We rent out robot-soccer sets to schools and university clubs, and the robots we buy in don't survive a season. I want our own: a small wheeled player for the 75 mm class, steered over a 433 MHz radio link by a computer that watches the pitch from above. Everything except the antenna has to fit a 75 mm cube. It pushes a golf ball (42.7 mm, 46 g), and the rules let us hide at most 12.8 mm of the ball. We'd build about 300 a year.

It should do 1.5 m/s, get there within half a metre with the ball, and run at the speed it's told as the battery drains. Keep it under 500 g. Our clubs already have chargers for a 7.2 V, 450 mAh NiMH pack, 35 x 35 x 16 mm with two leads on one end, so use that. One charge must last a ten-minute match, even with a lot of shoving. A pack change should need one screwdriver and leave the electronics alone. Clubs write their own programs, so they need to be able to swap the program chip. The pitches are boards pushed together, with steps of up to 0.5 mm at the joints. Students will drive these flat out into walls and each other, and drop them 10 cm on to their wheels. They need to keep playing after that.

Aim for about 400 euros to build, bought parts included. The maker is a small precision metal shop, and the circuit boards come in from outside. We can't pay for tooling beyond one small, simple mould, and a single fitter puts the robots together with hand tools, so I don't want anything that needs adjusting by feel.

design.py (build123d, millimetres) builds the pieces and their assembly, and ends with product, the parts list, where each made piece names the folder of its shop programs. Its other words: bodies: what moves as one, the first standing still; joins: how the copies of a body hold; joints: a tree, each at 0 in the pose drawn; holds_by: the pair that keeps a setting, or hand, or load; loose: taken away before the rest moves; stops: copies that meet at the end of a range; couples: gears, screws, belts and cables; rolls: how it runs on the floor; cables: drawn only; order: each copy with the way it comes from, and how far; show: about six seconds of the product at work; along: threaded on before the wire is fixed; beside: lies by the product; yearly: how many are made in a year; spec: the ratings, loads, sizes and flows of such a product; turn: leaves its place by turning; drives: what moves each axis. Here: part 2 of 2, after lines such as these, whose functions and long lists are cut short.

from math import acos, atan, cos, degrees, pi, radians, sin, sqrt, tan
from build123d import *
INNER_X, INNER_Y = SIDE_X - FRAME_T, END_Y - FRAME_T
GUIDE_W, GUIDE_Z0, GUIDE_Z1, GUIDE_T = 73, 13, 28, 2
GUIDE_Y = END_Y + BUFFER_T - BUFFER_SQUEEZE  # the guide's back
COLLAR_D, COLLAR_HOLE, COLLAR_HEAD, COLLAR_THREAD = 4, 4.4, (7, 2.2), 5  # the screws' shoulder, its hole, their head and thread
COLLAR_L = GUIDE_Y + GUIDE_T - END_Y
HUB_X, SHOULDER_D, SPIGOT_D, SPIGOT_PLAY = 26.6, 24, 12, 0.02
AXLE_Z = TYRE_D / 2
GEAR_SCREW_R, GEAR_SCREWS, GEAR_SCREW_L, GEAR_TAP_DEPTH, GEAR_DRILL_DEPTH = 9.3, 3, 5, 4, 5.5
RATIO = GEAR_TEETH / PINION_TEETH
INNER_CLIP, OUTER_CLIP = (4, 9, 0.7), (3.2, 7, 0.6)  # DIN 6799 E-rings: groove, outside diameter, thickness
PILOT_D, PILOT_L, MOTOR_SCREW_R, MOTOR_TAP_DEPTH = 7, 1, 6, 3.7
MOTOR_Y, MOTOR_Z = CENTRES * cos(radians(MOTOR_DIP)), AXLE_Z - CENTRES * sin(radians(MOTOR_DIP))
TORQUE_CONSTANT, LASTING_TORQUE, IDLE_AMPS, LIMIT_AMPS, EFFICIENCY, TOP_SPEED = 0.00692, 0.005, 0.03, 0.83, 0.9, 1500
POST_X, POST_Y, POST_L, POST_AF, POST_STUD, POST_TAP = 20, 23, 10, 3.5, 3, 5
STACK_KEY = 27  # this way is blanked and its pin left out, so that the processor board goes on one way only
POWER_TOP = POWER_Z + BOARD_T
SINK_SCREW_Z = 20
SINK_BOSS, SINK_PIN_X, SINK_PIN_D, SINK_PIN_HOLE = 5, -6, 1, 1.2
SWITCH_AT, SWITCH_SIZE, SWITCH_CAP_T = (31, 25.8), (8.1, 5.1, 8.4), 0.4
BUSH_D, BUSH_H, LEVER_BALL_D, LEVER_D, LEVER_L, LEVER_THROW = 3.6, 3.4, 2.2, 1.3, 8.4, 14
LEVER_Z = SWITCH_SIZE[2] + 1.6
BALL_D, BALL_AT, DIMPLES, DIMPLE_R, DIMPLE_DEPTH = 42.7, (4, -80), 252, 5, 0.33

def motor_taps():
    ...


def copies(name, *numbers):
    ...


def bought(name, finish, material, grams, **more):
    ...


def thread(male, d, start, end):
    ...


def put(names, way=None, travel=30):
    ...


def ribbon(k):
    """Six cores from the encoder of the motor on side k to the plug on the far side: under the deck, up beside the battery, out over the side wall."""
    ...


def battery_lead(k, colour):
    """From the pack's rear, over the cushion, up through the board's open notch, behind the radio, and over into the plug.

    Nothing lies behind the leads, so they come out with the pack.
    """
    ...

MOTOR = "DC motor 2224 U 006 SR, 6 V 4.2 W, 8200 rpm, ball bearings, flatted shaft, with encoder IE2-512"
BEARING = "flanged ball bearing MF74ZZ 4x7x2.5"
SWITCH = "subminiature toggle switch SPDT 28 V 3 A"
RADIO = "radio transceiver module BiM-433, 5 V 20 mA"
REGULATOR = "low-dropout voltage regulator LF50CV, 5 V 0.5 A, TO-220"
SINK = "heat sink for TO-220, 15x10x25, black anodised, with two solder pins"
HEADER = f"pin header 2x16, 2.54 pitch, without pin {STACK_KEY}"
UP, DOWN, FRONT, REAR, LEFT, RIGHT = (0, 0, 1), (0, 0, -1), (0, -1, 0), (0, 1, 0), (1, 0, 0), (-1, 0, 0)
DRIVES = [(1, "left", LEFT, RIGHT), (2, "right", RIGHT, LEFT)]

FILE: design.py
SOLDERED_TO_POWER = [*copies("Stack socket", 1, 2), *copies("Radio socket", 1, 2), *copies("Motor header", 1, 2), *copies("Small capacitor", 1, 2),
                     "Large capacitor-1", "Battery header-1"]
TO_BALL, DRIBBLE, SHOT = -BALL_AT[1] - BALL_D / 2 - GUIDE_Y - GUIDE_T, 110, 40


def rolled(distance):
    """Degrees that the ball turns."""
    return degrees(2 * distance / BALL_D)


def drive_steps(n, name, out, back):
    """One motor and one wheel, each built aside."""
    inner, outer = 2 * n - 1, 2 * n
    return [
        {"group": f"{name} motor", "steps": [put([f"Motor case-{n}", f"Motor rotor-{n}", f"Encoder-{n}"]), put([f"Pinion-{n}"], out, 10)]},
        {"group": f"{name} wheel", "steps": [
            put([f"Wheel-{n}"]),
            put([f"Bearing outer ring-{inner}", f"Bearing inner ring-{inner}"], back, 10),
            put([f"Bearing outer ring-{outer}", f"Bearing inner ring-{outer}"], out, 10),
            put([f"Wheel gear-{n}"], back, 10),
            put(copies("Gear screw", 3 * n - 2, 3 * n - 1, 3 * n), back, 10),
            put([f"Tyre-{n}"], back, 15)]},
    ]


product = {
    "name": "MiroSot soccer robot",
    "yearly": 300,
    "pieces": {
        "Frame": {"folder": "frame", "material": "aluminium 6061-T6", "finish": "aluminium"},
        "Battery door": {"folder": "battery_door", "material": "stainless steel 304", "finish": "stainless steel"},
        "Deck": {"folder": "deck", "material": "aluminium 6061-T6", "finish": "black anodised aluminium"},
        "Ball guide": {"folder": "ball_guide", "material": "stainless steel 420", "finish": "stainless steel"},
        "Guide buffer": {"folder": "guide_buffer", "material": "rubber NR", "finish": "black rubber"},
        "Slide": {"folder": "slide", "material": "stainless steel 304", "finish": "stainless steel"},
        "Axle": {"folder": "axle", "material": "stainless steel 420", "finish": "stainless steel"},
        "Wheel": {"folder": "wheel", "material": "aluminium 6061-T6", "finish": "aluminium"},
        "Tyre": {"folder": "tyre", "material": "rubber NR", "finish": "black rubber"},
        "Wheel gear": {"folder": "wheel_gear", "material": "brass C360", "finish": "brass"},
        "Pinion": {"folder": "pinion", "material": "alloy steel 42CrMo4", "finish": "blackened steel"},
        "Battery cushion": {"folder": "battery_cushion", "material": "foam", "finish": "black rubber"},
        "Insulator": {"folder": "insulator", "material": "PC", "finish": "white plastic"},
        "Antenna": {"folder": "antenna", "material": "copper", "finish": "#f07846 paint"},
        "Power board": {"folder": "power_board", "material": "FR4", "finish": "green plastic"},
        "Processor board": {"folder": "processor_board", "material": "FR4", "finish": "green plastic"},
        # Gear, motor, deck, slide and guide screws and the posts go in with removable thread locker; the guide's are class 8.8
        "Deck screw": {"bought": "ISO7045 M2x6"},
        "Door screw": {"bought": "ISO7045 M3x4"},
        "Motor screw": {"bought": "ISO7045 M2x6"},
        "Board screw": {"bought": "ISO7045 M2x5"},
        "Guide screw": bought(f"shouldered screw M3x{COLLAR_THREAD}, shoulder {COLLAR_D}x{COLLAR_L:g}, made to order", "steel", "steel", 1.2,
                              threads=[thread(True, 3, (0, 0, -COLLAR_L), (0, 0, -COLLAR_L - COLLAR_THREAD))]),
        "Slide screw": {"bought": "ISO7045 M3x4"},
        "Regulator screw": {"bought": "ISO7045 M3x6"},
        "Gear screw": {"bought": f"ISO10642 M2x{GEAR_SCREW_L}"},
        "Inner E-ring": {"bought": f"DIN6799 {INNER_CLIP[0]}", "finish": "blackened steel"},
        "E-ring": {"bought": f"DIN6799 {OUTER_CLIP[0]}", "finish": "blackened steel"},
        "Glide pad": bought("self-adhesive glide pad 11x15x0.3, PTFE-coated glass cloth", "#8c7074 plastic", "glass cloth", 0.09),
        "Shim": bought("shim washer 4x5x0.2", "stainless steel", "stainless steel", 0.01),
        "Bearing inner ring": bought(BEARING, "steel", "bearing steel", 0.11),
        "Bearing outer ring": bought(BEARING, "steel", "bearing steel", 0.29),
        "Board post": bought(f"hexagon spacer M2x{POST_L}, male-female", "brass", "brass", 0.85,
                             threads=[thread(True, 2, (0, 0, 0), (0, 0, -POST_STUD)), thread(False, 2, (0, 0, POST_L), (0, 0, POST_L - POST_TAP))]),
        "Motor case": bought(MOTOR, "blackened steel", "steel", 45.3, threads=[thread(False, 2, (x, y, 0), (x, y, -MOTOR_TAP_DEPTH)) for x, y in motor_taps()]),
        "Motor rotor": bought(MOTOR, "steel", "steel", 0.7),
        "Encoder": bought(MOTOR, "black plastic", "plastic", 2),
        "Motor plug": bought("ribbon socket DIN 41651, 6 ways, keyed", "#efe6cf plastic", "plastic", 1),
        "Motor header": bought("right-angle box header DIN 41651, 2x3, 2.54 pitch, 1 A", "#efe6cf plastic", "plastic", 1.2),
        "Battery": bought("NiMH battery pack 7.2 V 450 mAh, six cells in a shrink sleeve, with two leads", "black plastic", "plastic", 75),
        "Battery plug": bought("crimp plug Molex KK 254, 2 ways, with polarising ribs, 4 A", "#efe6cf plastic", "plastic", 0.4),
        "Battery header": bought("friction-lock header Molex KK 254, 2 ways, 4 A", "#efe6cf plastic", "plastic", 0.4),
        "Stack socket": bought(f"socket strip 2x16, 2.54 pitch, way {STACK_KEY} blanked", "#3c3a34 plastic", "plastic", 3),
        "Stack header": bought(HEADER, "black plastic", "plastic", 0.7),
        "Stack pins": bought(HEADER, "tin", "brass", 1.3),
        "Radio socket": bought("socket strip 1x9, 2.54 pitch", "black plastic", "plastic", 0.9),
        "Radio base": bought(RADIO, "#c4532e plastic", "plastic", 6),
        "Radio board": bought(RADIO, "#40564c plastic", "FR4", 2),
        "Radio pins": bought(RADIO, "tin", "brass", 0.8),
        "Radio can": bought(RADIO, "nickel", "steel", 0.8),
        "Small capacitor": bought("electrolytic capacitor 100 uF 16 V, 6.3x9", "#34389a plastic", "aluminium", 0.5),
        "Large capacitor": bought("electrolytic capacitor 330 uF 16 V, 8x9", "#16283a plastic", "aluminium", 0.9),
        "Heat sink": bought(SINK, "black paint", "aluminium", 4.8, threads=[thread(False, 3, (0, 0, SINK_SCREW_Z), (-SINK_BOSS, 0, SINK_SCREW_Z))]),
        "Heat sink pins": bought(SINK, "tin", "brass", 0.04),
        "Regulator": bought(REGULATOR, "#38383c plastic", "plastic", 0.7),
        "Regulator tab": bought(REGULATOR, "tin", "copper", 1.4),
        "Main switch": bought(SWITCH, "#1c2848 plastic", "plastic", 1.2),
        "Switch bush": bought(SWITCH, "nickel", "steel", 0.45),
        "Switch lever": bought(SWITCH, "nickel", "brass", 0.13),
        "Crystal": bought("quartz crystal 40 MHz, third overtone, 3x8", "nickel", "steel", 0.2),
        "Flash socket": bought("PLCC-32 socket, surface mounted", "#6a5540 plastic", "plastic", 1.6),
        "Flash chip": bought("flash memory SST39SF010, 1 Mbit, PLCC-32", "#55504c plastic", "plastic", 1.2),
        "Ball": bought("golf ball 42.7", "#f86a1e plastic", "plastic", 46, prop=True),
    },
    "bodies": {
        "chassis": ["Frame-1"],
        **{f"{name} wheel": [f"Wheel-{n}", f"Tyre-{n}", f"Wheel gear-{n}", *copies("Gear screw", 3 * n - 2, 3 * n - 1, 3 * n), *copies("Bearing outer ring", 2 * n - 1, 2 * n)]
           for n, name, *_ in DRIVES},
        **{f"{name} rotor": [f"Motor rotor-{n}", f"Pinion-{n}"] for n, name, *_ in DRIVES},
        "lever": ["Switch lever-1"],
        "ball": ["Ball-1"],
    },
    "joins": [
        *[[f"Pinion-{n}", f"Motor rotor-{n}", "glue"] for n in (1, 2)],  # retaining compound; the flat carries the torque
        *[[f"Tyre-{n}", f"Wheel-{n}", "glue"] for n in (1, 2)],
        *[[f"Bearing outer ring-{n}", f"Wheel-{(n + 1) // 2}", "press"] for n in (1, 2, 3, 4)],
        ["Axle-1", "Frame-1", "glue"],  # retaining compound, so that it neither turns nor frets in the walls; the inner E-rings are its stops
        *[[f"Glide pad-{n}", f"Slide-{(n + 1) // 2}", "glue"] for n in (1, 2, 3, 4)],
        ["Battery cushion-1", "Frame-1", "glue"],
        ["Battery cushion-2", "Battery door-1", "glue"],
        ["Guide buffer-1", "Ball guide-1", "glue"],
        *[[f"Insulator-{n}", "Power board-1", "glue"] for n in (1, 2)],
        ["Antenna-1", "Radio pins-1", "solder"],
        *[[copy, "Power board-1", "solder"] for copy in [*SOLDERED_TO_POWER, "Regulator-1", "Heat sink pins-1", "Main switch-1"]],
        *[[copy, "Processor board-1", "solder"] for copy in [*copies("Stack pins", 1, 2), "Crystal-1", "Flash socket-1"]],
        # Plugged in, and held by the contacts' springs
        *[[f"Stack pins-{n}", f"Stack socket-{n}", "press"] for n in (1, 2)],
        *[["Radio pins-1", f"Radio socket-{n}", "press"] for n in (1, 2)],
        *[[f"Motor plug-{n}", f"Motor header-{n}", "press"] for n in (1, 2)],
        ["Battery plug-1", "Battery header-1", "press"],
        ["Flash chip-1", "Flash socket-1", "press"],
    ],
    "joints": [
        *[{"name": f"{name} wheel", "type": "hinge", "on": "chassis", "moves": f"{name} wheel", "at": [out[0] * HUB_X, 0, AXLE_Z], "axis": [1, 0, 0]}
          for _, name, out, _ in DRIVES],
        *[{"name": f"{name} motor", "type": "hinge", "on": "chassis", "moves": f"{name} rotor", "at": [out[0] * INNER_X, -out[0] * MOTOR_Y, MOTOR_Z], "axis": [1, 0, 0]}
          for _, name, out, _ in DRIVES],
        {"name": "main switch", "type": "hinge", "on": "chassis", "moves": "lever", "at": [*SWITCH_AT, POWER_TOP + LEVER_Z], "axis": [0, 1, 0],
         "range": [-2 * LEVER_THROW, 0], "holds_by": ["Switch bush-1", "Switch lever-1"]},
        # The ball is no axis of the robot: it lies free on the floor and rolls ahead of the guide
        {"name": "ball", "type": "turn-slide", "on": "chassis", "moves": "ball", "at": [*BALL_AT, BALL_D / 2], "axis": list(FRONT), "about": [1, 0, 0],
         "range": {"slide": [-TO_BALL, SHOT + TO_BALL + DRIBBLE], "turn": [0, rolled(DRIBBLE + TO_BALL + SHOT)]}, "loose": True},
    ],
    "stops": [{"joint": "main switch", "at": at, "between": ["Switch lever-1", "Switch bush-1"]} for at in (-2 * LEVER_THROW, 0)],
    "couples": [{"follows": f"{name} motor", "drive": f"{name} wheel", "ratio": -RATIO, "between": [f"Pinion-{n}", f"Wheel gear-{n}"]} for n, name, *_ in DRIVES],
    # and the speed is what pack, bridge and choke leave at 0.3 A.
    "drives": [{"joint": f"{name} wheel", "by": [f"Motor case-{n}", f"Motor rotor-{n}"], "rated": round(LASTING_TORQUE * RATIO * EFFICIENCY, 3),
                "peak": round((LIMIT_AMPS - IDLE_AMPS) * TORQUE_CONSTANT * RATIO * EFFICIENCY, 3), "speed": round(degrees(TOP_SPEED / AXLE_Z)), "brake": False}
               for n, name, *_ in DRIVES],
    # The wheels are driven apart, and steer by their difference
    "rolls": {"along": list(FRONT), "wheels": [[f"{name} wheel", f"Tyre-{n}"] for n, name, *_ in DRIVES]},
    "beside": ["Ball-1"],
    # Rails: 7.2 V from the pack, through the battery plug, a 2.6 A resettable fuse and the main switch, which cuts drives and logic together;
    #   5 V, 0.4 A from the regulator, for the logic, the radio and the encoders; it reaches the processor board through both stack connectors.
    #   The regulator drops 0.4 V; a pack at 1.1 V a cell still gives 5.6 V with both motors stalled, when 2 A flow.
    # Left motor and encoder: bridge A of the L298 and counter A of the logic chip, by the ribbon to the header on the right side.
    # Right motor and encoder: bridge B and counter B, by the ribbon to the header on the left side.
    # Each ribbon, contacts 1 to 6: motor -, motor +, ground, 5 V, channel B, channel A. The bridges also brake.
    # A comparator chops each bridge at 1 A, the ribbon's limit; a 220 uH choke keeps the current flowing between the 32 kHz pulses.
    "cables": [*ribbon(1), *ribbon(-1), battery_lead(1, "black plastic"), battery_lead(-1, "red plastic")],
    "order": [
        *[step for drive in DRIVES for step in drive_steps(*drive)],
        *[{"group": f"slide {n}", "steps": [put([f"Slide-{n}"]), put(copies("Glide pad", 2 * n - 1, 2 * n), (0, way, -1), 10)]} for n, way in ((1, -1), (2, 1))],
        {"group": "padded guide", "steps": [put(["Ball guide-1"]), put(["Guide buffer-1"], REAR, 10)]},
        {"group": "cooled regulator", "steps": [put(["Heat sink-1", "Heat sink pins-1"]), put(["Regulator-1", "Regulator tab-1"], LEFT, 10), put(["Regulator screw-1"], LEFT, 10)]},
        {"group": "power unit", "steps": [
            put(["Power board-1"]),
            put(SOLDERED_TO_POWER, UP, 15),
            put(["Main switch-1", "Switch bush-1", "Switch lever-1"], UP, 15),
            put(["@cooled regulator"], UP, 15),
            put(copies("Insulator", 1, 2), DOWN, 10)]},
        {"group": "processor unit", "steps": [
            put(["Processor board-1"]),
            put(["Flash socket-1", "Crystal-1"], UP, 10),
            *[put([f"Stack header-{n}", f"Stack pins-{n}"], DOWN, 10) for n in (1, 2)],
            put(["Flash chip-1"], UP, 10)]},
        {"group": "radio unit", "steps": [put(["Radio base-1", "Radio board-1", "Radio pins-1", *copies("Radio can", 1, 2)]), put(["Antenna-1"], UP, 10)]},
        put(["Frame-1"]),
        put(["Axle-1"], LEFT, 80),
        put(copies("Inner E-ring", 1, 2), UP, 30),
        # The motors go in, and come out, through the open underside
        *[step for n, name, out, back in DRIVES for step in (
            put([f"@{name} motor"], back, 8) | {"path": [[8 * back[0], 0, 0], [0, 0, -30]]}, put(copies("Motor screw", 2 * n - 1, 2 * n), out, 10))],
        put(["Deck-1"], UP, 30),
        put(copies("Deck screw", 1, 2), LEFT, 10),
        put(copies("Deck screw", 3, 4), RIGHT, 10),
        put(["@slide 1"], FRONT, 15),
        put(copies("Slide screw", 1, 2), FRONT, 10),
        put(["@slide 2"], REAR, 15),
        put(copies("Slide screw", 3, 4), REAR, 10),
        put(["@padded guide"], FRONT, 15),
        put(copies("Guide screw", 1, 2), FRONT, 15),
        *[step for n, name, out, _ in DRIVES for step in (
            put([f"@{name} wheel"], out, 20), put([f"Shim-{n}"], out, 10),
            put([f"E-ring-{n}"], UP, 5) | {"path": [[0, 0, 5], [10 * out[0], 0, 0]]})],
        put(copies("Board post", 1, 2, 3, 4), UP, 25),
        put(["Battery cushion-1"], UP, 25),
        put(["@power unit"], UP, 15),
        put(copies("Board screw", 1, 2, 3, 4), UP, 45),
        put(["Motor plug-1"], LEFT, 15),
        put(["Motor plug-2"], RIGHT, 15),
        put(["@radio unit"], UP, 40),
        put(["@processor unit"], UP, 40),
        put(["Battery-1"], REAR, 55),
        put(["Battery plug-1"], UP, 40),
        put(["Battery cushion-2"], REAR, 25),
        put(["Battery door-1"], REAR, 10),
        put(copies("Door screw", 1, 2), REAR, 10),
        put(["Ball-1"], UP, 50),
    ],
    "show": [
        {"move": {"roll": TO_BALL, "ball.slide": -TO_BALL}, "seconds": 0.8},
        {"move": {"roll": TO_BALL + DRIBBLE, "ball.turn": rolled(DRIBBLE)}, "seconds": 1.8},
        {"move": {"ball.slide": SHOT, "ball.turn": rolled(DRIBBLE + TO_BALL + SHOT)}, "seconds": 1},
        {"move": {"roll": 0, "ball.slide": SHOT + TO_BALL + DRIBBLE}, "seconds": 1.8},
        {"move": {"main switch": -2 * LEVER_THROW}, "seconds": 0.6},
    ],
    "spec": {"size": [73, 74.5, None], "grams": 452, "volts": 7.2},
}
